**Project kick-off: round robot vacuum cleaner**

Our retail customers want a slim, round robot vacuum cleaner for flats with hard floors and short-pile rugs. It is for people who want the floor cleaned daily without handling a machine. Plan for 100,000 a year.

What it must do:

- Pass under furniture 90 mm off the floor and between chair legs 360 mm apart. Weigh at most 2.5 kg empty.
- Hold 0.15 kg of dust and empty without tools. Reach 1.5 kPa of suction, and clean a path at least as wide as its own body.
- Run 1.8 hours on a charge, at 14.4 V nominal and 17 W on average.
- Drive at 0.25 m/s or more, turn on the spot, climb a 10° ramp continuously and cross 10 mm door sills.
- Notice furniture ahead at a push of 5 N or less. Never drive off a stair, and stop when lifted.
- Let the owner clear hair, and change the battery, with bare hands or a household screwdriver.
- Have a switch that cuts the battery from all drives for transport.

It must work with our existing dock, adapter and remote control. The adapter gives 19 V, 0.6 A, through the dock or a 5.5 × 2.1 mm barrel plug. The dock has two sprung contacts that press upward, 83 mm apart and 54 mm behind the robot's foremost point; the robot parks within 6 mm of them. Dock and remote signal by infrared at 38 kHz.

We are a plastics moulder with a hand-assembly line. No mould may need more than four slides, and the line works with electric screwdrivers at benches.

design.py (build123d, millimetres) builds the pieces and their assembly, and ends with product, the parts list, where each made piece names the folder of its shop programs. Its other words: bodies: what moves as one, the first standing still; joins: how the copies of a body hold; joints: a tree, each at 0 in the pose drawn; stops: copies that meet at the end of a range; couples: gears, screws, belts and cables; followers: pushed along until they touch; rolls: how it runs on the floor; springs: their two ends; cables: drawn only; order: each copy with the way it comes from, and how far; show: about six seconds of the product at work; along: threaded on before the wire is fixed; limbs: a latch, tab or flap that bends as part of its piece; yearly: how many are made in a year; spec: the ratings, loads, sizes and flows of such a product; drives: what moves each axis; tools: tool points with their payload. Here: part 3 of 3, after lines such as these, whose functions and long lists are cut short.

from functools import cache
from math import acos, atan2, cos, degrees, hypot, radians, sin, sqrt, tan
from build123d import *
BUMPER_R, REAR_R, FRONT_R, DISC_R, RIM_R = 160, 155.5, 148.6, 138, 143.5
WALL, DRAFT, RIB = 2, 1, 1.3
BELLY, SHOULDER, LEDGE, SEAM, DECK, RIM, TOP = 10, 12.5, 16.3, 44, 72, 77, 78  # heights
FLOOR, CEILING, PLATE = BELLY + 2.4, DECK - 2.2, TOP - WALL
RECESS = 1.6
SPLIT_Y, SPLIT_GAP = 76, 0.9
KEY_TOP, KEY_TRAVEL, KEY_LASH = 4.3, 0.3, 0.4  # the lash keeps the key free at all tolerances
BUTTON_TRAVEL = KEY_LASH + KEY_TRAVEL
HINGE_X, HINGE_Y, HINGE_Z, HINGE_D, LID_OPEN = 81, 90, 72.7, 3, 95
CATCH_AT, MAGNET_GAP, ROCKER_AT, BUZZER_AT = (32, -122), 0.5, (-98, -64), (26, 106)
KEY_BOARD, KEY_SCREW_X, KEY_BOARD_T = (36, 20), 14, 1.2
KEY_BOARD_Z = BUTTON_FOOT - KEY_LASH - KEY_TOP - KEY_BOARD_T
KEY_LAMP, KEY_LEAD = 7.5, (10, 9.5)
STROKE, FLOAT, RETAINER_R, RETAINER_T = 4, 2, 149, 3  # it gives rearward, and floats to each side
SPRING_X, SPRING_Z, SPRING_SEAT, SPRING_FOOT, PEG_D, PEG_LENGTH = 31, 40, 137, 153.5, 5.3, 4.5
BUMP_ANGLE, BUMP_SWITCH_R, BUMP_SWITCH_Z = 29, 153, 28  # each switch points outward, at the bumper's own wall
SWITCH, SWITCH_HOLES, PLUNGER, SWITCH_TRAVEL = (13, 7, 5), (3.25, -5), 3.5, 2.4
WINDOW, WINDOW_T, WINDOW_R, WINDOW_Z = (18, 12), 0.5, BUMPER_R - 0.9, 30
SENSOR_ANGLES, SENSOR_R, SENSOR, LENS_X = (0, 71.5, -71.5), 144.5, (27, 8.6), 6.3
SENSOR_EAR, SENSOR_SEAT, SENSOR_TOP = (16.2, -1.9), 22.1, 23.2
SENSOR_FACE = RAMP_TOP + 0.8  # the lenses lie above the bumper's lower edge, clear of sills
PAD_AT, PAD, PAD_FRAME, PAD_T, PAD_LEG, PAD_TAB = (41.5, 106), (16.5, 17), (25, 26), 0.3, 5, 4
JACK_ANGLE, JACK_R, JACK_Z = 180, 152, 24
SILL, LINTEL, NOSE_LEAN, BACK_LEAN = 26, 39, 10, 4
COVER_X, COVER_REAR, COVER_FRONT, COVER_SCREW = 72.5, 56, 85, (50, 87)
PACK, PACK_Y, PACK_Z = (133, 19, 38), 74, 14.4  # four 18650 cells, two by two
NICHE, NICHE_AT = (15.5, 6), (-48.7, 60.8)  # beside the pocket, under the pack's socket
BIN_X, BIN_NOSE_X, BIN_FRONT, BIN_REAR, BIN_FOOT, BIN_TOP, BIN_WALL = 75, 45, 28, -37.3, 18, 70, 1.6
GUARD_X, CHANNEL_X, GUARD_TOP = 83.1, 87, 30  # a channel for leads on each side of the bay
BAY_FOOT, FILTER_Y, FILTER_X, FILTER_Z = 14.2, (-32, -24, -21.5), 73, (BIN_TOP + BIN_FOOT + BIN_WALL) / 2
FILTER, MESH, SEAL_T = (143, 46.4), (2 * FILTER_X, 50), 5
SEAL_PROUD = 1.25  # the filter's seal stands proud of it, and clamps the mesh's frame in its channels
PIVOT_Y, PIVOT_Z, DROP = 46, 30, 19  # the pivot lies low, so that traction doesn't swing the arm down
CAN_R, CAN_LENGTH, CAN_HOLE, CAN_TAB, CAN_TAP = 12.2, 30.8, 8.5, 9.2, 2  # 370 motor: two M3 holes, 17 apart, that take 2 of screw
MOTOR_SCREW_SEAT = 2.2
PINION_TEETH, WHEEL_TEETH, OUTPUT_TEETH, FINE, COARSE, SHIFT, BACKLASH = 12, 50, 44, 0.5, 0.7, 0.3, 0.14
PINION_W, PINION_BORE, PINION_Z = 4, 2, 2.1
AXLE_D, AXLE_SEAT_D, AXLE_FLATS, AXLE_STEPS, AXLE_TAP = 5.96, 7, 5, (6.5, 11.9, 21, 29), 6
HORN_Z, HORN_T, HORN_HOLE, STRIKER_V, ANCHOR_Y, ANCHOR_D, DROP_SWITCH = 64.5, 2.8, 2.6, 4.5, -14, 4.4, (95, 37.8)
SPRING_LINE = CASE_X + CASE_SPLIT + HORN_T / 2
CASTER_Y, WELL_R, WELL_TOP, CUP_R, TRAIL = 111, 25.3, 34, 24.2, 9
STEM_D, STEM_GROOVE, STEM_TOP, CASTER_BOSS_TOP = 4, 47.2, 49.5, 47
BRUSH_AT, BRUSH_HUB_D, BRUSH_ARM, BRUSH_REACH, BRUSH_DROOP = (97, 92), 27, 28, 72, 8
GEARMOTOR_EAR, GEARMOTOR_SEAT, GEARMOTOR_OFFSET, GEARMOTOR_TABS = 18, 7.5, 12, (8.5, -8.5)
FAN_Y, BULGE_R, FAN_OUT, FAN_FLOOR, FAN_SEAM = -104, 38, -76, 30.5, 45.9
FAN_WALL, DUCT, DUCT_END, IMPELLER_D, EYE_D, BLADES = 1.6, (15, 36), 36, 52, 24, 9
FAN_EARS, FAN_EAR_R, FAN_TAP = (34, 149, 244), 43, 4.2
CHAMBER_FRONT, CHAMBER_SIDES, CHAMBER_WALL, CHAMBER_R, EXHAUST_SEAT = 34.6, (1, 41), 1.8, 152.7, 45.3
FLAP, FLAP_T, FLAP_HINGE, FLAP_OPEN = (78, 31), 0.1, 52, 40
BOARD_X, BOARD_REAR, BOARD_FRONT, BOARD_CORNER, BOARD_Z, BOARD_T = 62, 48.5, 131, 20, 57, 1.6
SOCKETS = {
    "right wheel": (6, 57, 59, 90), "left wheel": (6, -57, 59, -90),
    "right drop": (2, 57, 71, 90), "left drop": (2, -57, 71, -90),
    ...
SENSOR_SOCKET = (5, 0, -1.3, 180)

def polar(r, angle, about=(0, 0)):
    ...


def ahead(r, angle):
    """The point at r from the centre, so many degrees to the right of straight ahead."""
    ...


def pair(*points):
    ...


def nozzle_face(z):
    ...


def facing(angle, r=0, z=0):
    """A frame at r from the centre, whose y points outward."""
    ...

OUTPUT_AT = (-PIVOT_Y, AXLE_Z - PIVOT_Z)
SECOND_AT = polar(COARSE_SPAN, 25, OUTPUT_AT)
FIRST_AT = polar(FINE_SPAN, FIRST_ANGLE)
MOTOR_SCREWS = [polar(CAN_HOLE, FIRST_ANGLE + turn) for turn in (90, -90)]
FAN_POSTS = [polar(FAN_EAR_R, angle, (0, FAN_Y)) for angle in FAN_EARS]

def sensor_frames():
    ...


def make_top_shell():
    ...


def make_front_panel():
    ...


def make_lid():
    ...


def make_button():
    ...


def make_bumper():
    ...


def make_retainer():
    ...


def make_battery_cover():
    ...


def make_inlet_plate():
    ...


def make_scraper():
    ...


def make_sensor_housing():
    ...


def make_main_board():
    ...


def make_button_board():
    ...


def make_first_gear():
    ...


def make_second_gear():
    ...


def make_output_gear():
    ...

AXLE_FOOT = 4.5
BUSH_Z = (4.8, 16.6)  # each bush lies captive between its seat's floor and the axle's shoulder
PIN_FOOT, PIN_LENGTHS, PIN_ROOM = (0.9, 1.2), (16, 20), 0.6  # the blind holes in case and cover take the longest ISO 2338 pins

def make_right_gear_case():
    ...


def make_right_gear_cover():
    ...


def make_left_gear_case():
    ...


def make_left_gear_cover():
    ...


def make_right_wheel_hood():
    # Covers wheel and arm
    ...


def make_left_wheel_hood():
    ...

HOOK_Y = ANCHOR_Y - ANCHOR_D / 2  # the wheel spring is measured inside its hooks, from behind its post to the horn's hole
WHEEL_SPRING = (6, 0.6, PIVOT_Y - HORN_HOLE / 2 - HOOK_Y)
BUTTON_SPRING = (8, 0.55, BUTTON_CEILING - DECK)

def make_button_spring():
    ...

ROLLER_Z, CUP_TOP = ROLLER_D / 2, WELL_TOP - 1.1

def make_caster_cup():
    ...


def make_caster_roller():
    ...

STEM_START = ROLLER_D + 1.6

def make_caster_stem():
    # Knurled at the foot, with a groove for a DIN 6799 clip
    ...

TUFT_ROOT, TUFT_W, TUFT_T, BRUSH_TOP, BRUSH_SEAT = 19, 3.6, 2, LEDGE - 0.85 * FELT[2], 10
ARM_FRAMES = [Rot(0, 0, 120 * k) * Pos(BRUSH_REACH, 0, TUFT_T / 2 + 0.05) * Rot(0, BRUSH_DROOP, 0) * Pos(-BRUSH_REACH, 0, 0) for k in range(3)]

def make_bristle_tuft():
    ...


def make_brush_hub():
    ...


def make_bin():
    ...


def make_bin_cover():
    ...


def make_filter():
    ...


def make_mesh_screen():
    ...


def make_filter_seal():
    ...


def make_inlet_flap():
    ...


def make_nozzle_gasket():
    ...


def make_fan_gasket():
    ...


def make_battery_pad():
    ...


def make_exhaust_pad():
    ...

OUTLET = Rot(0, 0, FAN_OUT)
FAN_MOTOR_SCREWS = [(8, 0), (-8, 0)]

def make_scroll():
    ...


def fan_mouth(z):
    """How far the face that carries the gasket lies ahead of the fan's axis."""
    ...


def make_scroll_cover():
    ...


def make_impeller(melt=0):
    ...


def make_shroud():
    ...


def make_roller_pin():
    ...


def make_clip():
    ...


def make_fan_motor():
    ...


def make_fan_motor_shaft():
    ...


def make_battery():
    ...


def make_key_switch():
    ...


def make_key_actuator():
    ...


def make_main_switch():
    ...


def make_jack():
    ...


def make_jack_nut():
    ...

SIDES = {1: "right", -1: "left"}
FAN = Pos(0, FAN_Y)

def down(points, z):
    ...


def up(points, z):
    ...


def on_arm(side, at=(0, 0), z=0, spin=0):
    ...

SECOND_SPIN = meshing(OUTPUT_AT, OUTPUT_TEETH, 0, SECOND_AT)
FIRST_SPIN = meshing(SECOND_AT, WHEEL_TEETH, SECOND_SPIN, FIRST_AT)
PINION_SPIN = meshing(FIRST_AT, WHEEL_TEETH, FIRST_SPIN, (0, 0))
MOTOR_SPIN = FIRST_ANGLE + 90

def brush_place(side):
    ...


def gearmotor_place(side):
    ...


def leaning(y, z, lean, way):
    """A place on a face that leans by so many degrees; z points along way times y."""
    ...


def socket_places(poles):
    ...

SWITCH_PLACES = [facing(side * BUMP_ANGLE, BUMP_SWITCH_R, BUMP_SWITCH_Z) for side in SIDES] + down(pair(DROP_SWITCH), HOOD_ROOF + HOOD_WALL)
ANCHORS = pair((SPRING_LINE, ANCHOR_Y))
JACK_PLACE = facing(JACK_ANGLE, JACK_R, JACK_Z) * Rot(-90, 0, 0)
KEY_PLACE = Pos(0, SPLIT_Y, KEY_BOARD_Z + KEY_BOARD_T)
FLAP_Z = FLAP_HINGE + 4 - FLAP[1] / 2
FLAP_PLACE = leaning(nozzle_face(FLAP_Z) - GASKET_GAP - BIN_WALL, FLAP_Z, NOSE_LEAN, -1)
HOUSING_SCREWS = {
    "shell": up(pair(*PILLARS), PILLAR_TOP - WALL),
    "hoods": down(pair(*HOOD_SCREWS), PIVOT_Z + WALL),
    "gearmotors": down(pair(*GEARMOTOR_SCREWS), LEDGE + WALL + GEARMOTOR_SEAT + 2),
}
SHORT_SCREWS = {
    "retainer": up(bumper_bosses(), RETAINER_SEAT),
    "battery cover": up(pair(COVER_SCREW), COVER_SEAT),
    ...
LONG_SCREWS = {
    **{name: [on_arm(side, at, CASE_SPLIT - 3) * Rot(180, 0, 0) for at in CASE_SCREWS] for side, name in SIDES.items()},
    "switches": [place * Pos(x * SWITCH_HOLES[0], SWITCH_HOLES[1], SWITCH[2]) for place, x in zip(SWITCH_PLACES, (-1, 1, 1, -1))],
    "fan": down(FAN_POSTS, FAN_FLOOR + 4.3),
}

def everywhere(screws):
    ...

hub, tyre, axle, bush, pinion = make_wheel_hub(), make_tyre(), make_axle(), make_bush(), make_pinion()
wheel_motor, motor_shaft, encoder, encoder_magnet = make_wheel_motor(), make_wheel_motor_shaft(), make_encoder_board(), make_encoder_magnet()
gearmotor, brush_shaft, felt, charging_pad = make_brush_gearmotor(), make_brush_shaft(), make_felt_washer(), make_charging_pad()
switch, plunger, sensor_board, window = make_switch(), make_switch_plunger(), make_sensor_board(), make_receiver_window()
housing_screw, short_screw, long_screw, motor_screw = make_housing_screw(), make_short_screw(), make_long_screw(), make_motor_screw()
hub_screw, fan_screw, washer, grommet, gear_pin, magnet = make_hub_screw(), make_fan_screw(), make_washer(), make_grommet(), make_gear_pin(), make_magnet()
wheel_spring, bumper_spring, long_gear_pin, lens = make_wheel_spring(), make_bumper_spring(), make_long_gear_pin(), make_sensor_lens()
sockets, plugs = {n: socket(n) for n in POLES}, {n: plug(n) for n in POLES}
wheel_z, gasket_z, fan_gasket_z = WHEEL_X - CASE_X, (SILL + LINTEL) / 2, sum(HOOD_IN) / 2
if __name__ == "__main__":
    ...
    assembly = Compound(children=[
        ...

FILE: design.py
        Location() * make_top_shell(),  # Top shell-1
        Location() * make_front_panel(),  # Front panel-1
        Location() * make_lid(),  # Lid-1
        *[Pos(*CATCH_AT, z) * magnet for z in (DECK - 3, DECK + MAGNET_GAP)],  # Magnet
        Pos(0, SPLIT_Y) * make_button(),  # Button-1
        Pos(0, SPLIT_Y, DECK) * make_button_spring(),  # Button spring-1
        Pos(0, SPLIT_Y, KEY_BOARD_Z) * make_button_board(),  # Button board-1
        KEY_PLACE * make_key_switch(),  # Key switch-1
        KEY_PLACE * make_key_actuator(),  # Key actuator-1
        Pos(*ROCKER_AT, CEILING) * make_main_switch(),  # Main switch-1
        Location() * make_bumper(),  # Bumper-1
        Location() * make_retainer(),  # Retainer-1
        *[facing(angle, WINDOW_R, WINDOW_Z) * Rot(-90, 0, 0) * window for angle in SENSOR_ANGLES],  # Receiver window
        *[Pos(side * SPRING_X, SPRING_SEAT, SPRING_Z) * Rot(-90, 0, 0) * bumper_spring for side in SIDES],  # Bumper spring
        *[place * switch for place in SWITCH_PLACES],  # Switch
        *[place * plunger for place in SWITCH_PLACES],  # Switch plunger
        on_arm(1) * make_right_gear_case(),  # Right gear case-1
        on_arm(1) * make_right_gear_cover(),  # Right gear cover-1
        on_arm(-1, spin=180) * make_left_gear_case(),  # Left gear case-1
        on_arm(-1, spin=180) * make_left_gear_cover(),  # Left gear cover-1
        Location() * make_right_wheel_hood(),  # Right wheel hood-1
        Location() * make_left_wheel_hood(),  # Left wheel hood-1
        *[on_arm(side, spin=MOTOR_SPIN) * wheel_motor for side in SIDES],  # Wheel motor
        *[on_arm(side) * motor_shaft for side in SIDES],  # Wheel motor shaft
        *[on_arm(side, spin=MOTOR_SPIN) * encoder for side in SIDES],  # Encoder board
        *[on_arm(side) * encoder_magnet for side in SIDES],  # Encoder magnet
        *[on_arm(side, at, MOTOR_SCREW_SEAT) * motor_screw for side in SIDES for at in MOTOR_SCREWS],  # Motor screw
        *[on_arm(side, z=PINION_Z, spin=PINION_SPIN) * pinion for side in SIDES],  # Pinion
        *[on_arm(side, FIRST_AT, spin=FIRST_SPIN) * make_first_gear() for side in SIDES],  # First gear
        *[on_arm(side, SECOND_AT, spin=SECOND_SPIN) * make_second_gear() for side in SIDES],  # Second gear
        *[on_arm(side, OUTPUT_AT) * make_output_gear() for side in SIDES],  # Output gear
        *[on_arm(side, FIRST_AT, PIN_FOOT[0]) * gear_pin for side in SIDES],  # Gear pin
        *[on_arm(side, SECOND_AT, PIN_FOOT[1]) * long_gear_pin for side in SIDES],  # Long gear pin
        *[on_arm(side, OUTPUT_AT, z) * bush for side in SIDES for z in BUSH_Z],  # Bush
        *[on_arm(side, OUTPUT_AT, AXLE_FOOT) * axle for side in SIDES],  # Axle
        *[on_arm(side, OUTPUT_AT, wheel_z) * hub for side in SIDES],  # Wheel hub
        *[on_arm(side, OUTPUT_AT, wheel_z) * tyre for side in SIDES],  # Tyre
        *[Pos(x, HOOK_Y, HORN_Z) * Rot(-90, 0, 0) * wheel_spring for x, _ in ANCHORS],  # Wheel spring
        Pos(0, CASTER_Y) * make_caster_cup(),  # Caster cup-1
        Pos(0, CASTER_Y, STEM_START) * make_caster_stem(),  # Caster stem-1
        Pos(0, CASTER_Y, STEM_GROOVE + 0.02) * make_clip(),  # Clip-1
        Pos(0, CASTER_Y - TRAIL, ROLLER_Z) * Rot(0, 90, 0) * make_caster_roller(),  # Caster roller-1
        Pos(-15, CASTER_Y - TRAIL, ROLLER_Z) * Rot(0, 90, 0) * make_roller_pin(),  # Roller pin-1
        *[gearmotor_place(side) * gearmotor for side in SIDES],  # Brush gearmotor
        *[brush_place(side) * brush_shaft for side in SIDES],  # Brush shaft
        *[brush_place(side) * make_brush_hub() for side in SIDES],  # Brush hub
        *[brush_place(side) * frame * make_bristle_tuft() for side in SIDES for frame in ARM_FRAMES],  # Bristle tuft
        *[place * felt for place in down(pair(BRUSH_AT), BRUSH_TOP)],  # Felt washer
        *[place * hub_screw for place in [on_arm(side, OUTPUT_AT, AXLE_FOOT + AXLE_STEPS[3] + WALL) for side in SIDES] + up(pair(BRUSH_AT), BRUSH_SEAT - 1.5)],  # Hub screw
        *[place * charging_pad for place in down(pair(PAD_AT), BELLY - 1)],  # Charging pad
        *[frame * make_sensor_housing() for frame in sensor_frames()],  # Sensor housing
        *[frame * place * lens for frame in sensor_frames() for place in down(pair((LENS_X, 0)), SENSOR_FACE)],  # Sensor lens
        *[frame * Pos(0, 0, SENSOR_TOP) * sensor_board for frame in sensor_frames()],  # Sensor board
        Pos(0, PACK_Y, PACK_Z) * make_battery(),  # Battery-1
        *[place * make_battery_pad() for place in down(pair((53, PACK_Y)), BELLY + RECESS)],  # Battery pad
        Location() * make_battery_cover(),  # Battery cover-1
        Location() * make_inlet_plate(),  # Inlet plate-1
        Location() * make_scraper(),  # Scraper-1
        leaning(nozzle_face(gasket_z), gasket_z, NOSE_LEAN, -1) * make_nozzle_gasket(),  # Nozzle gasket-1
        Location() * make_bin(),  # Bin-1
        Location() * make_bin_cover(),  # Bin cover-1
        FLAP_PLACE * make_inlet_flap(),  # Inlet flap-1
        leaning(FILTER_Y[0], FILTER_Z, 0, 1) * make_filter(),  # Filter-1
        leaning(FILTER_Y[1] + SEAL_PROUD - SEAL_T, FILTER_Z, 0, 1) * make_filter_seal(),  # Filter seal-1
        leaning(FILTER_Y[1], FILTER_Z - 0.2, 0, 1) * make_mesh_screen(),  # Mesh screen-1
        FAN * make_scroll(),  # Scroll-1
        FAN * make_scroll_cover(),  # Scroll cover-1
        FAN * make_impeller(),  # Impeller-1
        FAN * make_shroud(),  # Shroud-1
        FAN * Pos(0, 0, FAN_FLOOR) * make_fan_motor(),  # Fan motor-1
        FAN * Pos(0, 0, FAN_FLOOR) * make_fan_motor_shaft(),  # Fan motor shaft-1
        *[FAN * place * fan_screw for place in down(FAN_MOTOR_SCREWS, FAN_FLOOR + FAN_WALL)],  # Fan screw
        *[place * grommet for place in down(FAN_POSTS, FAN_FLOOR)],  # Grommet
        leaning(FAN_Y + fan_mouth(fan_gasket_z), fan_gasket_z, -BACK_LEAN, 1) * make_fan_gasket(),  # Fan gasket-1
        FAN * OUTLET * Pos(EXHAUST_SEAT - 0.2, sum(CHAMBER_SIDES) / 2, (SHOULDER + WALL + FAN_SEAM) / 2) * Rot(0, 90, 90) * make_exhaust_pad(),  # Exhaust pad-1
        Pos(0, 0, BOARD_Z) * make_main_board(),  # Main board-1
        *[place * sockets[2] for place in socket_places(2)],  # Two-pole socket
        *[place * sockets[3] for place in socket_places(3)],  # Three-pole socket
        *[place * sockets[4] for place in socket_places(4)],  # Four-pole socket
        *[place * sockets[5] for place in socket_places(5)],  # Five-pole socket
        *[place * sockets[6] for place in socket_places(6)],  # Six-pole socket

        *[place * plugs[2] for place in socket_places(2)],  # Two-pole plug
        *[place * plugs[3] for place in socket_places(3)],  # Three-pole plug
        *[place * plugs[4] for place in socket_places(4)],  # Four-pole plug
        *[place * plugs[5] for place in socket_places(5)],  # Five-pole plug
        *[place * plugs[6] for place in socket_places(6)],  # Six-pole plug
        JACK_PLACE * make_jack(),  # Jack-1
        JACK_PLACE * Pos(0, 0, -WALL - 4.16) * make_jack_nut(),  # Jack nut-1
        *[place * washer for place in down(ANCHORS, HORN_Z + 1.5) + down(FAN_POSTS, FAN_FLOOR + 3.8)],  # Washer
        *[place * housing_screw for place in everywhere(HOUSING_SCREWS)],  # Housing screw
        *[place * short_screw for place in everywhere(SHORT_SCREWS)],  # Short screw
        *[place * long_screw for place in everywhere(LONG_SCREWS)],  # Long screw
    ])


# Product

BLACK, GREY = "#2b2b2b plastic", "#5c5c5e plastic"
UP, DOWN, FORE, AFT = [0, 0, 1], [0, 0, -1], [0, 1, 0], [0, -1, 0]
POLE_NAMES = {2: "Two", 3: "Three", 4: "Four", 5: "Five", 6: "Six"}


def copies(name, *numbers):
    return [f"{name}-{n}" for n in numbers]


def screws(use):
    """The names of the screws that fasten this."""
    for name, table in (("Housing screw", HOUSING_SCREWS), ("Short screw", SHORT_SCREWS), ("Long screw", LONG_SCREWS)):
        uses = [key for key, places in table.items() for _ in places]
        if use in table:
            return [f"{name}-{k + 1}" for k, key in enumerate(uses) if key == use]


def connectors(kind):
    """The names of the sockets or plugs: by their use on the main board, then by sensor."""
    uses = [(use, row[0]) for use, row in SOCKETS.items()] + [(k, SENSOR_SOCKET[0]) for k in (1, 2, 3)]
    return {use: f"{POLE_NAMES[n]}-pole {kind}-{[m for _, m in uses[: k + 1]].count(n)}" for k, (use, n) in enumerate(uses)}


def made(name, material, finish=BLACK, **more):
    return {name: {"folder": name.lower().replace(" ", "_"), "material": material, "finish": finish, **more}}


def unit(what, finish, material, grams, **more):
    return {"bought": what, "finish": finish, "material": material, "grams": grams, **more}


def tapped(d, pitch, points, z0, z1):
    return [{"male": False, "d": d, "pitch": pitch, "from": [x, y, z0], "to": [x, y, z1]} for x, y in points]


def put(names, way=None, travel=40, **more):
    return {"put": [names] if isinstance(names, str) else names, **({"from": list(way), "travel": travel} if way else {}), **more}


def hinge(name, on, at, axis, **more):
    return {"name": name, "type": "hinge", "on": on, "moves": name, "at": list(at), "axis": axis, **more}


def slide(name, on, at, axis, travel, **more):
    return {"name": name, "type": "slide", "on": on, "moves": name, "at": list(at), "axis": axis, "range": [0, travel], **more}


def lead(d, colour, points, first=None, last=None, end_on="frame"):
    """A cable through the points; it leaves along first and arrives along last."""
    spots = [Vector(p) for p in points]
    legs = [(b - a).normalized() for a, b in zip(spots, spots[1:])]
    ways = [Vector(first or legs[0]), *[a + b for a, b in zip(legs, legs[1:])], Vector(last or legs[-1])]
    bodies = ["frame"] * (len(spots) - 1) + [end_on]
    return {"d": d, "finish": f"{colour} plastic", "through": [[body, list(p), list(way.normalized())] for body, p, way in zip(bodies, spots, ways)]}


def ribbon(colours, points, first=None, last=None, end_on="frame", d=0.8):
    """One core of each colour, side by side."""
    across, spots = Vector(1, 0, 0), []
    for _, p, way in lead(d, "", points, first, last)["through"]:
        if hypot(*way[:2]) > 0.3:
            normal = Vector(way[1], -way[0]).normalized()
            across = normal if not spots or normal.dot(across) > 0 else -normal
        spots.append((Vector(p), across))
    return [lead(d, colour, [p + a * d * (k - (len(colours) - 1) / 2) for p, a in spots], first, last, end_on) for k, colour in enumerate(colours)]


def bundle(colours, points, first, last, d):
    """One core of each colour, laid round one another."""
    across, spots = Vector(1, 0, 0), []
    for _, p, way in lead(d, "", points, first, last)["through"]:
        across = (across - Vector(way) * across.dot(Vector(way))).normalized()
        spots.append((Vector(p), across, Vector(way).cross(across)))
    places = [polar(d / 2 / sin(radians(180 / len(colours))), 360 * k / len(colours)) for k in range(len(colours))]
    return [lead(d, colour, [p + u * x + v * y for p, u, v in spots], first, last) for colour, (x, y) in zip(colours, places)]


def twin(d, points, ends, apart, first=None, last=None, end_on="frame"):
    """A red and a black wire side by side, each ending on its own terminal."""
    return [
        lead(d, colour, [Vector(p) + Vector(apart) * k for p in points] + end, first, last, end_on)
        for colour, k, end in zip(("red", "black"), (1, -1), ends)
    ]


WHEEL_MOTOR = "DC motor RF-370, 12 V 3 W, 5600 rpm, with knurled shaft"
GEARMOTOR = "DC gear motor for a side brush, 12 V 1 W, 45:1, 150 rpm"
FAN_MOTOR = "brushless fan motor 28 x 16, 14.4 V 12 W, 18000 rpm, with driver and knurled shaft"
DETECTOR, KEY = "detector switch with sprung plunger, trips at 0.8 of 2.4 mm, 30 V 0.1 A", "tactile switch 6 x 6 x 4.3, 12 V 50 mA"
SOCKET, PLUG = connectors("socket"), connectors("plug")
CORES, PACK_CORES = ("red", "black", "yellow", "white", "blue"), ("black", "black", "white", "red", "red")
WIRE_Z, CHANNEL_Z = BOARD_Z + BOARD_T + 8.1, 22
TOP_LEADS, UPPER_SOCKETS = ("button", "main switch"), [use for use in SOCKETS if use != "battery"]

bodies = {
    "frame": ["Chassis-1"],
    "lid": ["Lid-1", "Magnet-2"],
    "button": ["Button-1"],
    "key": ["Key actuator-1"],
    "bumper": ["Bumper-1", "Retainer-1", *copies("Receiver window", 1, 2, 3), *screws("retainer")],
    "bin": ["Bin-1", "Bin cover-1", "Inlet flap-1", "Filter-1", "Filter seal-1", "Mesh screen-1"],
    "fan": ["Fan motor shaft-1", "Impeller-1", "Shroud-1"],
    "caster": ["Caster cup-1", "Caster stem-1", "Clip-1", "Roller pin-1"],
    "roller": ["Caster roller-1"],
}
joints = [
    hinge("lid", "frame", (0, HINGE_Y, HINGE_Z), [-1, 0, 0], range=[0, LID_OPEN], holds_by="hand"),
    slide("button", "frame", (0, SPLIT_Y, DECK), DOWN, BUTTON_TRAVEL),
    slide("key", "frame", KEY_PLACE.position, DOWN, KEY_TRAVEL),
    # The bumper also floats 2 to each side and yaws when hit on one; only its stroke is a joint
    slide("bumper", "frame", (0, BUMPER_R, SPRING_Z), AFT, STROKE),
    # Seated, the bin is wedged between its two gaskets; the hand holds it only on its way out
    slide("bin", "frame", (0, 0, BIN_FOOT), UP, 65, comes_out=True, holds_by="hand", after={"lid": LID_OPEN}),
    hinge("fan", "frame", (0, FAN_Y, FAN_FLOOR), DOWN),
    hinge("caster", "frame", (0, CASTER_Y, WELL_TOP), UP),
    hinge("roller", "caster", (0, CASTER_Y - TRAIL, ROLLER_Z), [-1, 0, 0]),
]
joins = [
    ["Magnet-1", "Top shell-1", "glue"], ["Magnet-2", "Lid-1", "glue"], ["Key switch-1", "Button board-1", "solder"],
    ["Main switch-1", "Top shell-1", "snap"],
    ["Caster stem-1", "Caster cup-1", "press"], ["Roller pin-1", "Caster cup-1", "snap"],
    ["Impeller-1", "Fan motor shaft-1", "press"], ["Fan gasket-1", "Scroll cover-1", "glue"],
    ["Shroud-1", "Impeller-1", "weld"],  # ultrasonically
    ["Exhaust pad-1", "Chassis-1", "glue"], ["Nozzle gasket-1", "Chassis-1", "glue"], ["Filter seal-1", "Filter-1", "glue"],
    ["Inlet flap-1", "Bin-1", "glue"], ["Bin cover-1", "Bin-1", "snap"],
    *[[name, "Bumper-1", "glue"] for name in copies("Receiver window", 1, 2, 3)],
    *[[f"Sensor lens-{k + 1}", f"Sensor housing-{k // 2 + 1}", "glue"] for k in range(2 * len(SENSOR_ANGLES))],
    *[[name, "Main board-1" if use in SOCKETS else f"Sensor board-{use}", "solder"] for use, name in SOCKET.items()],
    *[[name, "Battery cover-1", "glue"] for name in copies("Battery pad", 1, 2)],
    *[[PLUG[use], SOCKET[use], "press"] for use in SOCKET],
]
stops = [
    {"joint": "lid", "at": 0, "between": ["Lid-1", "Top shell-1"]},
    {"joint": "lid", "at": LID_OPEN, "between": ["Lid-1", "Front panel-1"]},
    {"joint": "button", "at": 0, "between": ["Button-1", "Front panel-1"]},
    {"joint": "bumper", "at": 0, "between": ["Retainer-1", "Chassis-1"]},
    {"joint": "bumper", "at": STROKE, "between": ["Bumper-1", "Chassis-1"]},
    {"joint": "bin", "at": 0, "between": ["Bin-1", "Chassis-1"]},
]
followers = [{"joint": "key", "between": ["Key actuator-1", "Button-1"], "toward": -1}]
springs = [{"copy": "Button spring-1", "from": ["frame", [0, SPLIT_Y, DECK]], "to": ["button", [0, SPLIT_Y, DECK + BUTTON_SPRING[2]]]}]
drives = [{"joint": "fan", "by": ["Fan motor-1", "Fan motor shaft-1"], "rated": 0.005, "peak": 0.012, "speed": 108000, "brake": False}]
couples, cables, arm_steps, brush_steps = [], [], [], []

for n, (side, name) in enumerate(SIDES.items(), 1):
    case, cover, hood = (f"{name.title()} {piece}-1" for piece in ("gear case", "gear cover", "wheel hood"))
    arm, wheel, second, first, motor, brush = (f"{name} {body}" for body in ("arm", "wheel", "second gear", "first gear", "motor", "brush"))
    pins = [f"Gear pin-{n}", f"Long gear pin-{n}"]
    bushes, motor_screws = (copies(piece, 2 * n - 1, 2 * n) for piece in ("Bush", "Motor screw"))
    tufts, out, inward = copies("Bristle tuft", 3 * n - 2, 3 * n - 1, 3 * n), [side, 0, 0], [-side, 0, 0]
    bodies |= {
        arm: [case, cover, f"Wheel motor-{n}", f"Encoder board-{n}", *pins, *bushes, *motor_screws, *screws(name)],
        wheel: [f"{piece}-{n}" for piece in ("Wheel hub", "Tyre", "Axle", "Output gear", "Hub screw")],
        second: [f"Second gear-{n}"],
        first: [f"First gear-{n}"],
        motor: [f"{piece}-{n}" for piece in ("Wheel motor shaft", "Pinion", "Encoder magnet")],
        brush: [f"Brush hub-{n}", f"Brush shaft-{n}", f"Hub screw-{n + 2}", *tufts],
        f"{name} bumper switch": [f"Switch plunger-{n}"],
        f"{name} drop switch": [f"Switch plunger-{n + 2}"],
    }
    joints += [
        hinge(arm, "frame", on_arm(side).position, [1, 0, 0], range=[0, DROP], lifted=True),
        *[
            hinge(body, arm, on_arm(side, at, 10).position, [-1, 0, 0])
            for body, at in ((wheel, OUTPUT_AT), (second, SECOND_AT), (first, FIRST_AT), (motor, (0, 0)))
        ],
        hinge(brush, "frame", (side * BRUSH_AT[0], BRUSH_AT[1], LEDGE), [0, 0, side]),
        slide(f"{name} bumper switch", "frame", SWITCH_PLACES[n - 1].position, [*ahead(-1, side * BUMP_ANGLE), 0], SWITCH_TRAVEL),
        slide(f"{name} drop switch", "frame", SWITCH_PLACES[n + 1].position, AFT, SWITCH_TRAVEL),
    ]
    joins += [
        *[[pin_name, case, "press"] for pin_name in pins], [bushes[0], case, "press"], [bushes[1], cover, "press"],
        [f"Pinion-{n}", f"Wheel motor shaft-{n}", "press"], [f"Encoder magnet-{n}", f"Wheel motor shaft-{n}", "press"],
        [f"Encoder board-{n}", f"Wheel motor-{n}", "solder"],
        [f"Output gear-{n}", f"Axle-{n}", "press"],
        [f"Tyre-{n}", f"Wheel hub-{n}", "press"],  # it is stretched over the ridge and the keys
        *[[f"Brush hub-{n}", tuft, "overmould"] for tuft in tufts],
    ]
    stops += [{"joint": arm, "at": angle, "between": [case, hood]} for angle in (0, DROP)]
    couples += [
        {"follows": second, "drive": wheel, "ratio": -OUTPUT_TEETH / PINION_TEETH, "between": [f"Second gear-{n}", f"Output gear-{n}"]},
        {"follows": first, "drive": second, "ratio": -WHEEL_TEETH / PINION_TEETH, "between": [f"First gear-{n}", f"Second gear-{n}"]},
        {"follows": motor, "drive": first, "ratio": -WHEEL_TEETH / PINION_TEETH, "between": [f"Pinion-{n}", f"First gear-{n}"]},
    ]
    followers += [
        {"joint": f"{name} bumper switch", "between": [f"Switch plunger-{n}", "Bumper-1"], "toward": -1},
        {"joint": f"{name} drop switch", "between": [f"Switch plunger-{n + 2}", case], "toward": -1},
    ]
    springs += [
        {
            "copy": f"Bumper spring-{n}", "from": ["frame", [side * SPRING_X, SPRING_SEAT, SPRING_Z]],
            "to": ["bumper", [side * SPRING_X, SPRING_FOOT, SPRING_Z]],
        },
        {
            "copy": f"Wheel spring-{n}", "from": ["frame", [side * SPRING_LINE, HOOK_Y, HORN_Z]],
            "to": [arm, [side * SPRING_LINE, HOOK_Y + WHEEL_SPRING[2], HORN_Z]],
        },
    ]
    # 2.5 mN m through 63.7 to 1 at 73 %; the bridge limits the current to 0.6 A, and pulses the 12 V motors down from the pack's voltage
    drives += [
        {"joint": wheel, "by": [f"Wheel motor-{n}", f"Wheel motor shaft-{n}"], "rated": 0.11, "peak": 0.45, "speed": 528, "brake": False},
        {"joint": brush, "by": [f"Brush gearmotor-{n}", f"Brush shaft-{n}"], "rated": 0.03, "peak": 0.1, "speed": 900, "brake": False},
    ]
    arm_steps += [
        {"group": f"{name} axle", "steps": [put(f"Axle-{n}"), put(f"Output gear-{n}", inward, 15)]},
        {"group": f"{name} cover", "steps": [put(cover), put(bushes[1], inward, 15)]},
        {"group": wheel, "steps": [put(f"Wheel hub-{n}"), put(f"Tyre-{n}", out, 25)]},
        {"group": arm, "steps": [
            put(case), put([bushes[0], *pins], out, 20), put([f"Wheel motor-{n}", f"Wheel motor shaft-{n}"], inward, 20), put(motor_screws, out, 20),
            put(f"Pinion-{n}", out, 20), put(f"Encoder board-{n}", inward, 10), put(f"Encoder magnet-{n}", inward, 10),
            put(f"First gear-{n}", out, 20), put(f"Second gear-{n}", out, 20), put(f"@{name} axle", out, 20), put(f"@{name} cover", out, 35),
            put(screws(name), inward, 20), put(f"@{wheel}", out, 25), put(f"Hub screw-{n}", out, 15),
        ]},
        put(f"@{arm}", UP, 70), put(hood, UP),
    ]
    brush_steps += [{"group": brush, "steps": [put(tufts), put(f"Brush hub-{n}", in_place="poured")]}, put(f"@{brush}", DOWN, 15)]

    def mirrored(*points):
        return [(side * x, y, z) for x, y, z in points]

    encoder_socket = on_arm(side, polar(10, MOTOR_SPIN + 180), -35.5).position
    terminals = [on_arm(side, polar(CAN_TAB, MOTOR_SPIN + turn), -34.2).position for turn in (90, -90)]
    bump_tabs, drop_tabs = ([(SWITCH_PLACES[k] * Pos(side * x, -8.7, 3.5)).position for x in (5, -5)] for k in (n - 1, n + 1))
    can = [(gearmotor_place(side) * Pos(-GEARMOTOR_OFFSET + x, 0, 34)).position for x in GEARMOTOR_TABS]
    cables += [
        *ribbon(CORES[1:], [*mirrored((57, 57, WIRE_Z - 0.4), (57, 50, WIRE_Z), (57, 40.5, 58)), encoder_socket], AFT, (0, 0.27, -1), arm),
        *twin(
            1, mirrored((56, 55, WIRE_Z - 0.2), (53.6, 48, WIRE_Z - 0.5), (53.6, 44, 57)), [[(side * 53, p.Y, p.Z + 6), p] for p in terminals],
            (side * 0.55, 0, 0), AFT, out, arm,
        ),
        lead(1, "green", [*mirrored((57.5, 72, WIRE_Z - 0.4), (66, 69, WIRE_Z), (82, 54, WIRE_Z), (86.5, 36, 67), (94, 25, 65)), drop_tabs[0]], out),
        lead(1, "green", [*mirrored((57.5, 70, WIRE_Z - 0.4), (66, 67, WIRE_Z), (80, 53, WIRE_Z), (84.5, 36, 66)), drop_tabs[1]], out),
        *twin(
            1.2, mirrored((57.5, 94.2, WIRE_Z - 0.3), (63.5, 94.2, 63), (65.5, 94, 54)),
            [[*mirrored((80, 93, 52)), can[0]], [*mirrored((75, 86, 52)), can[1]]], (0, 0.7, 0), out, out,
        ),
        *ribbon(
            CORES,
            [
                *mirrored((57.5, 105.5, WIRE_Z - 0.5), (70, 114.5, 65), (84, 110, 62), (100, 96, 58), (125, 62, 52)),
                (sensor_frames()[n] * Pos(0, -1, 31.4)).position,
            ],
            (side, 0.5, 0), DOWN,
        ),
        *twin(
            1, mirrored((41, 121.6, WIRE_Z - 0.4), (52, 123, 65.5), (62, 121, 52)),
            [[tab] for tab in bump_tabs], (0, 0.6, 0), out, DOWN,
        ),
    ]

fan_steps = [
    {"group": "impeller", "steps": [put("Impeller-1"), put("Shroud-1", UP, 10)]},
    {"group": "fan", "steps": [
        put("Scroll-1"), put(copies("Grommet", 1, 2, 3), UP, 20), put(["Fan motor-1", "Fan motor shaft-1"], DOWN, 20),
        put(copies("Fan screw", 1, 2), UP, 20),
        put("@impeller", UP, 20), put("Scroll cover-1", UP, 20), put(screws("scroll"), UP, 25),
        put("Fan gasket-1", FORE, 10),
    ]},
    put("Exhaust pad-1", UP), put("@fan", UP, 50), put(copies("Washer", 3, 4, 5), UP), put(screws("fan"), UP),
]
caster_steps = [
    {"group": "roller", "steps": [put("Caster roller-1"), put("Roller pin-1", [1, 0, 0], 30)]},
    {"group": "caster", "steps": [put("Caster cup-1"), put("Caster stem-1", UP, 10), put("@roller", DOWN, 25)]},
    put("@caster", DOWN), put("Clip-1", [-1, 0, 0], 10),
]
sensor_steps = [
    *[
        {"group": f"housing {k}", "steps": [put(f"Sensor housing-{k}"), put(copies("Sensor lens", 2 * k - 1, 2 * k), DOWN, 10)]} for k in (1, 2, 3)
    ],
    *[put(f"@housing {k}", UP) for k in (1, 2, 3)],
    *[
        step
        for k in (1, 2, 3) for step in ({"group": f"sensor {k}", "steps": [put(f"Sensor board-{k}"), put(SOCKET[k], UP, 10)]}, put(f"@sensor {k}", UP))
    ],
    put(screws("sensors"), UP),
]
top_steps = [
    {"group": "filter", "steps": [put("Filter-1"), put("Filter seal-1", FORE, 10), put("Mesh screen-1", FORE, 10)]},
    {"group": "bin", "steps": [
        put("Bin-1"), put("Inlet flap-1", path=[[0, -5, 0], [0, 0, 55]]), put("@filter", UP, 55), put("Bin cover-1", UP, 25),
    ]},
    {"group": "lid", "steps": [put("Lid-1"), put("Magnet-2", DOWN, 10)]},
    {"group": "button board", "steps": [put("Button board-1"), put(["Key switch-1", "Key actuator-1"], UP, 10)]},
    {"group": "top", "steps": [
        put("Top shell-1"), put(["Magnet-1", "Main switch-1", "Button spring-1"], UP, 25), put("Button-1", UP, 15), put("@bin", UP, 65),
        put("@lid", UP, 30),
        put("Front panel-1", UP, 15), put(screws("panel"), DOWN, 30), put("@button board", DOWN, 25), put(screws("button board"), DOWN, 25),
    ]},
    # The top is held over the chassis while its two long leads are plugged in
    put([PLUG[use] for use in TOP_LEADS], UP, 15), put("@top", UP, 70), put(screws("shell"), DOWN, 65),
]

# Supply rails
#   Pack, 14.4 V, 2.6 Ah, protected: five-core lead to a socket under the board, 4 A fuse, main switch, then all drives (1.2 A running, 3.2 A peak)
#   Charger: 19 V 0.6 A from the pads or the jack, each through a diode, to a charge controller that runs by itself: 0.55 A, 16.8 V, thermistor, timer
#   Logic: 5 V 0.3 A from a step-down converter, 3.3 V 0.2 A from a regulator behind it
# Loads and inputs
#   Wheel motor, 0.6 A at most, and its encoder: H-bridge and two counter inputs, a pair and a four-core lead
#   Brush motor, 0.3 A: low-side transistor with a diode, and a shunt by which the controller sees a stall and cuts it; red and black pair
#   Fan, 0.9 A: its own driver, with speed and tacho lines, a four-core lead
#   Cliff sensor and receiver: pulsed lamp output, analogue and digital inputs, a five-core lead
#   Bumper and drop switches: digital inputs, a pair each; button and its lamp: a four-core lead
#   The button pauses the drives, and the main switch cuts them off the pack
EXHAUST = (FAN * OUTLET * Pos(DUCT_END - 3, sum(DUCT) / 2, FAN_SEAM - 7)).position
JACK_TAIL = (JACK_PLACE * Pos(0, 0, -13)).position
JACK_WAY = tuple(polar(1, 90 - JACK_ANGLE)) + (0,)
cables += [
    *ribbon(CORES, [(0, 126.5, WIRE_Z - 0.5), (0, 133, WIRE_Z - 0.5), (0, 141.5, 55), (0, SENSOR_R - 1, 31.4)], FORE, DOWN),
    # The button's lead is 145 long, and lies in a loop over the board
    *ribbon(CORES[:4], [
        (16, 126, WIRE_Z - 0.5), *[(x, y, WIRE_Z) for x, y in ((13, 116), (0, 111), (-30, 111), (-43, 100), (-33, 89), (-18, 97), (0, 101), (9, 95))],
        (KEY_LEAD[0], SPLIT_Y + KEY_LEAD[1], KEY_BOARD_Z + KEY_BOARD_T + 0.4),
    ], AFT, AFT),
    lead(1.3, "red", [
        (-15, 126.5, WIRE_Z - 0.2), (-15, 132, 65.5), (-14, 137, 56), (0, 131, 49), (30, 113, 42), (PAD_AT[0], PAD_AT[1] + 6.5, FLOOR + PAD_T),
    ], FORE, DOWN),
    lead(1.3, "black", [
        (-17, 126.5, WIRE_Z - 0.2), (-17, 132, 65.5), (-18, 137, 56), (-21, 127, 46), (-35, 113, 36), (-PAD_AT[0], PAD_AT[1] + 6.5, FLOOR + PAD_T),
    ], FORE, DOWN),
    # The pack's lead is 145 long, so that it is plugged with the pack out: two cores and poles each way, and one for the thermistor
    *bundle(PACK_CORES, [
        (*NICHE_AT, BOARD_Z - 7), (*NICHE_AT, 30), (-47.5, 62.3, 20), (-42, 65.7, 16.4), *[(x, 65.7, 16.2) for x in (-36, -30, 48, 54)],
        (63, 67.8, 17.4),
    ], DOWN, (1, 0.5, 0.3), 1.2),
    # The main switch's leads lie in the left channel, and rise to the top shell in a loop of 180
    *[core for z in (0.6, -0.6) for core in twin(
        1.2, [(x, y, height + z) for x, y, height in (
            (-33, 54, WIRE_Z + 0.4), (-50, 49.2, WIRE_Z + 1.2), (-66, 45, 64), (-83, 33, 50), (-CHANNEL_X, 22, 30), (-CHANNEL_X, 8, CHANNEL_Z),
            (-CHANNEL_X, -34, CHANNEL_Z), (-104, -56, 21), (-112, -78, 22), (-94, -100, 26), (-78, -90, 32), (-86, -72, 39),
        )],
        [[(x + ROCKER_AT[0], ROCKER_AT[1] + z, height) for height in (46 + z, CEILING - 17)] for x in (3.5, -3.5)], (0.6, 0.4, 0), (-1, 0, 0), UP,
    )],
    *twin(1.3, [
        (-21, 54, WIRE_Z), (-30, 57.5, WIRE_Z + 1), (-48, 53.5, WIRE_Z + 1.4), (-61, 52, WIRE_Z + 1.4), (-73, 46, 62), (-85.5, 33, 47),
        (-CHANNEL_X, 25, 26), (-CHANNEL_X, 10, CHANNEL_Z - 4), (-CHANNEL_X, -30, CHANNEL_Z - 4), (-81, -52, 21), (-68, -76, 21), (-34, -112, 21), (-11, -128, JACK_Z),
    ], [[JACK_TAIL + Vector(0, 0, z)] for z in (2, -2)], (0, 0, 0.7), (-1, 0.3, 0.3), JACK_WAY),
    *ribbon(CORES[:4], [
        (33, 54, WIRE_Z - 0.4), (50, 52, WIRE_Z + 1.8), (66, 46, 64), (83.5, 34, 50), (CHANNEL_X, 22, 30), (CHANNEL_X, 8, CHANNEL_Z),
        (CHANNEL_X, -26, CHANNEL_Z), (CHANNEL_X - 1, -40, CHANNEL_Z), (66, -80, 22), (14, FAN_Y, 22),
    ], (1, 0, 0), (-1, 0, 0), d=1),
]

product = {
    "name": "Round robot vacuum cleaner",
    "yearly": 100000,
    "pieces": {
        **{name: row for piece in (
            "Chassis", "Top shell", "Front panel", "Lid", "Bumper", "Retainer", "Battery cover", "Inlet plate", "Wheel hub", "Caster roller",
            "Right gear case", "Right gear cover", "Right wheel hood", "Left gear case", "Left gear cover", "Left wheel hood",
        ) for name, row in made(piece, "ABS").items()},
        **made("Button", "PC", "#c4c4c6 paint"),
        **made("Receiver window", "PC", "#151012 plastic"),
        **made("Sensor housing", "ABS", "#1c1c1e plastic"),
        **made("Sensor lens", "PC", "#151012 plastic"),
        **made("Scraper", "TPE", "black rubber"),
        **made("Tyre", "TPE", GREY),
        **made("Brush hub", "TPU", "#1e1e22 plastic"),
        **made("Caster cup", "acetal (POM)", "#1c1c1c plastic"),
        **made("First gear", "acetal (POM)", "white plastic"),
        **made("Second gear", "PA6", "#e6dcc0 plastic"),
        **made("Output gear", "acetal (POM)", "white plastic"),
        **made("Pinion", "brass C360", "brass"),
        **made("Axle", "free-cutting steel 11SMnPb30", "blackened steel", threads=tapped(3, 0.5, [(0, 0)], AXLE_STEPS[3], AXLE_STEPS[3] - AXLE_TAP)),
        **made("Bush", "sintered bronze", "bronze"),
        **made("Caster stem", "cold-heading steel C10C", "zinc steel"),
        **made("Charging pad", "brass C260", "nickel", set=True),
        **made("Bin", "ABS", "clear"),
        **made("Bin cover", "ABS", "clear"),
        **made("Inlet flap", "PET", "clear", flexible=True),
        **made("Scroll", "ABS", "#e8e4d4 plastic"),
        **made("Scroll cover", "ABS", "#e8e4d4 plastic"),
        **made("Impeller", "PA6-GF30", GREY),
        **made("Shroud", "PA6-GF30", GREY),
        **{
            name: row
            for piece in ("Nozzle gasket", "Fan gasket", "Filter seal", "Battery pad", "Exhaust pad") for name, row in made(piece, "foam", "dark grey foam").items()
        },
        **made("Felt washer", "felt", "dark grey felt"),
        **{name: row for piece in ("Wheel spring", "Bumper spring", "Button spring") for name, row in made(piece, "spring steel", "steel").items()},
        **{name: row for piece in ("Main board", "Button board") for name, row in made(piece, "FR4", "green plastic").items()},
        **made("Sensor board", "FR4", "black plastic"),
        "Wheel motor": unit(WHEEL_MOTOR, "zinc steel", "steel", 50, threads=tapped(3, 0.5, pair((CAN_HOLE, 0)), 0, -CAN_TAP)),
        "Wheel motor shaft": unit(WHEEL_MOTOR, "steel", "steel", 1.1),
        "Encoder board": unit("Hall encoder board for 370 motors, 3.3 V, with socket", "green plastic", "FR4", 2),
        "Encoder magnet": unit("plastic-bonded ring magnet 10 x 2 x 3, 14 poles", "dark grey plastic", "ferrite", 1),
        "Brush gearmotor": unit(GEARMOTOR, "#d8b830 plastic", "acetal (POM)", 42),
        "Brush shaft": unit(GEARMOTOR, "steel", "steel", 4, threads=tapped(3, 0.5, [(0, 0)], BRUSH_SEAT, BRUSH_SEAT + 6.5)),
        "Bristle tuft": unit("nylon bristle tuft, 53 long, curved by 3", "#2a2a2c plastic", "PA6", 0.4),
        "Fan motor": unit(FAN_MOTOR, "zinc steel", "steel", 46, threads=tapped(2.5, 0.45, FAN_MOTOR_SCREWS, 0, -FAN_TAP)),
        "Fan motor shaft": unit(FAN_MOTOR, "steel", "steel", 1.4),
        "Grommet": unit("rubber grommet 4.6 x 6.4 x 9", "black rubber", "rubber EPDM", 0.3),
        "Battery": unit("lithium-ion battery pack 4S1P 18650, 14.4 V 2600 mAh, with protection board and thermistor", "#2458b8 plastic", "PVC", 195),
        "Filter": unit("pleated air filter 143 x 46.4 x 8", "white plastic", "paper", 14),
        "Mesh screen": unit("nylon mesh air filter in a frame, 146 x 50", "light grey plastic", "PA6", 6),
        "Switch": unit(DETECTOR, "black plastic", "PBT-GF30", 0.8),
        "Switch plunger": unit(DETECTOR, "red plastic", "acetal (POM)", 0.1),
        "Key switch": unit(KEY, "black plastic", "PBT-GF30", 0.2),
        "Key actuator": unit(KEY, "black plastic", "PBT-GF30", 0.05),
        **{
            f"{name}-pole {kind}": unit(f"JST PH {kind}, {n} poles, 2 A", "white plastic", "PA6", 0.08 * n)
            for n, name in POLE_NAMES.items() for kind in ("socket", "plug")
        },
        "Main switch": {"bought": "SWITCH rocker"},
        "Jack": {"bought": "JACK 5.5x2.1"},
        "Jack nut": {"bought": "ISO4035 M8x1"},
        "Magnet": {"bought": "MAGNET 6x3"},
        "Gear pin": {"bought": "ISO2338 2x16"},
        "Long gear pin": {"bought": "ISO2338 2x20"},
        "Roller pin": {"bought": "ISO2338 3x30"},
        "Clip": {"bought": "DIN6799 3.2"},
        "Washer": {"bought": "ISO7089 M2.5"},
        "Housing screw": {"bought": "TAPPING 2.9x9.5", "finish": "blackened steel"},
        "Short screw": {"bought": "TAPPING 2.2x6.5", "finish": "blackened steel"},
        "Long screw": {"bought": "TAPPING 2.2x9.5"},
        # The three machine screws come with a locking patch on the thread, which their names leave out
        "Motor screw": {"bought": "ISO7045 M3x4"},
        "Hub screw": {"bought": "ISO7045 M3x6", "finish": "blackened steel"},
        "Fan screw": {"bought": "ISO7045 M2.5x5"},
    },
    "bodies": bodies,
    "joins": joins,
    "joints": joints,
    "stops": stops,
    "couples": couples,
    "followers": followers,
    "springs": springs,
    "drives": drives,
    "limbs": [{
        "name": "flap", "of": "Inlet flap-1", "box": [[-40, -FLAP[1], -1], [40, FLAP_HINGE - FLAP_Z, 1]],
        "at": list((FLAP_PLACE * Pos(0, FLAP_HINGE - FLAP_Z, FLAP_T / 2)).position), "axis": [-1, 0, 0], "range": [0, FLAP_OPEN],
    }],
    "rolls": {"along": FORE, "wheels": [["right wheel", "Tyre-1"], ["left wheel", "Tyre-2"], ["roller", "Caster roller-1"]]},
    "tools": [{"on": "Bin-1", "at": [0, 0, 35], "payload_kg": 0.15}],
    "cables": cables,
    "order": [
        put("Chassis-1"), put(copies("Charging pad", 1, 2), DOWN, 15), *caster_steps, *sensor_steps,
        put("Jack-1", JACK_WAY, 20), put("Jack nut-1", [-v for v in JACK_WAY], 12), put("Nozzle gasket-1", AFT, 10),
        *[put([f"Brush gearmotor-{n}", f"Brush shaft-{n}"], UP, 55) for n in (1, 2)], put(screws("gearmotors"), UP),
        *arm_steps, put(screws("hoods"), UP), put(copies("Wheel spring", 1, 2), UP, 15), put(copies("Washer", 1, 2), UP, 15),
        put(screws("anchors"), UP, 15),
        *[put([f"Switch-{n}", f"Switch plunger-{n}"], UP) for n in (1, 2, 3, 4)], put(screws("switches"), UP),
        *fan_steps,
        {"group": "main board", "steps": [put("Main board-1"), put([SOCKET[use] for use in UPPER_SOCKETS], UP, 10), put(SOCKET["battery"], DOWN, 10)]},
        put("@main board", UP, 20), put(screws("main board"), UP, 20),
        put([name for use, name in PLUG.items() if use not in ("battery", *TOP_LEADS)], UP, 15),
        *top_steps,
        {"group": "bumper", "steps": [
            put("Bumper-1"), *[put(f"Receiver window-{k + 1}", (*ahead(1, angle), 0), 10) for k, angle in enumerate(SENSOR_ANGLES)],
            put(copies("Bumper spring", 1, 2), AFT, 10),
        ]},
        put("@bumper", FORE, 160), put("Retainer-1", DOWN, 20), put(screws("retainer"), DOWN, 15),
        put(PLUG["battery"], DOWN, 50), put("Battery-1", DOWN, 50),
        {"group": "battery cover", "steps": [put("Battery cover-1"), put(copies("Battery pad", 1, 2), UP, 10)]},
        put("@battery cover", turn={"at": [0, COVER_REAR, BELLY + 1], "axis": [-1, 0, 0], "angle": 8}, path=[[0, 2.4, -0.3], [0, 0, -15]]),
        put(screws("battery cover"), DOWN, 15),
        put("Scraper-1", DOWN, 15), put("Inlet plate-1", DOWN, 15), put(screws("inlet"), DOWN, 15),
        put(copies("Felt washer", 1, 2), DOWN, 15), *brush_steps, put(copies("Hub screw", 3, 4), DOWN, 15),
    ],
    "show": [
        {"move": {"button": BUTTON_TRAVEL}, "seconds": 0.2},
        {"move": {"button": 0, "fan": 720}, "seconds": 0.2},
        {"move": {"roll": 300, "right brush": 1080, "left brush": 1080, "fan": 7200, "flap": FLAP_OPEN}, "seconds": 1.8, "steady": True},
        {"move": {"bumper": STROKE, "right brush": 1260, "left brush": 1260, "fan": 8280}, "seconds": 0.3, "steady": True},
        {"move": {"roll": 150, "bumper": 0, "caster": 180, "right brush": 1800, "left brush": 1800, "fan": 11520}, "seconds": 1, "steady": True},
        {"move": {"lid": LID_OPEN, "flap": 0}, "seconds": 1},
        {"move": {"bin": 65}, "seconds": 0.9},
        {"move": {"bin": 0}, "seconds": 0.6},
        {"move": {"lid": 0}, "seconds": 0.7},
    ],
    "spec": {
        "size": [None, None, TOP], "grams": 2000, "volts": 14.4, "watts": 17, "run_hours": 1.8,
        "flows": [{"of": "air", "bar": 0.015, "in": [0, 50, BELLY + 4], "out": list(EXHAUST), "open": {"flap": FLAP_OPEN}, "shut": {"flap": 0}}],
    },
}
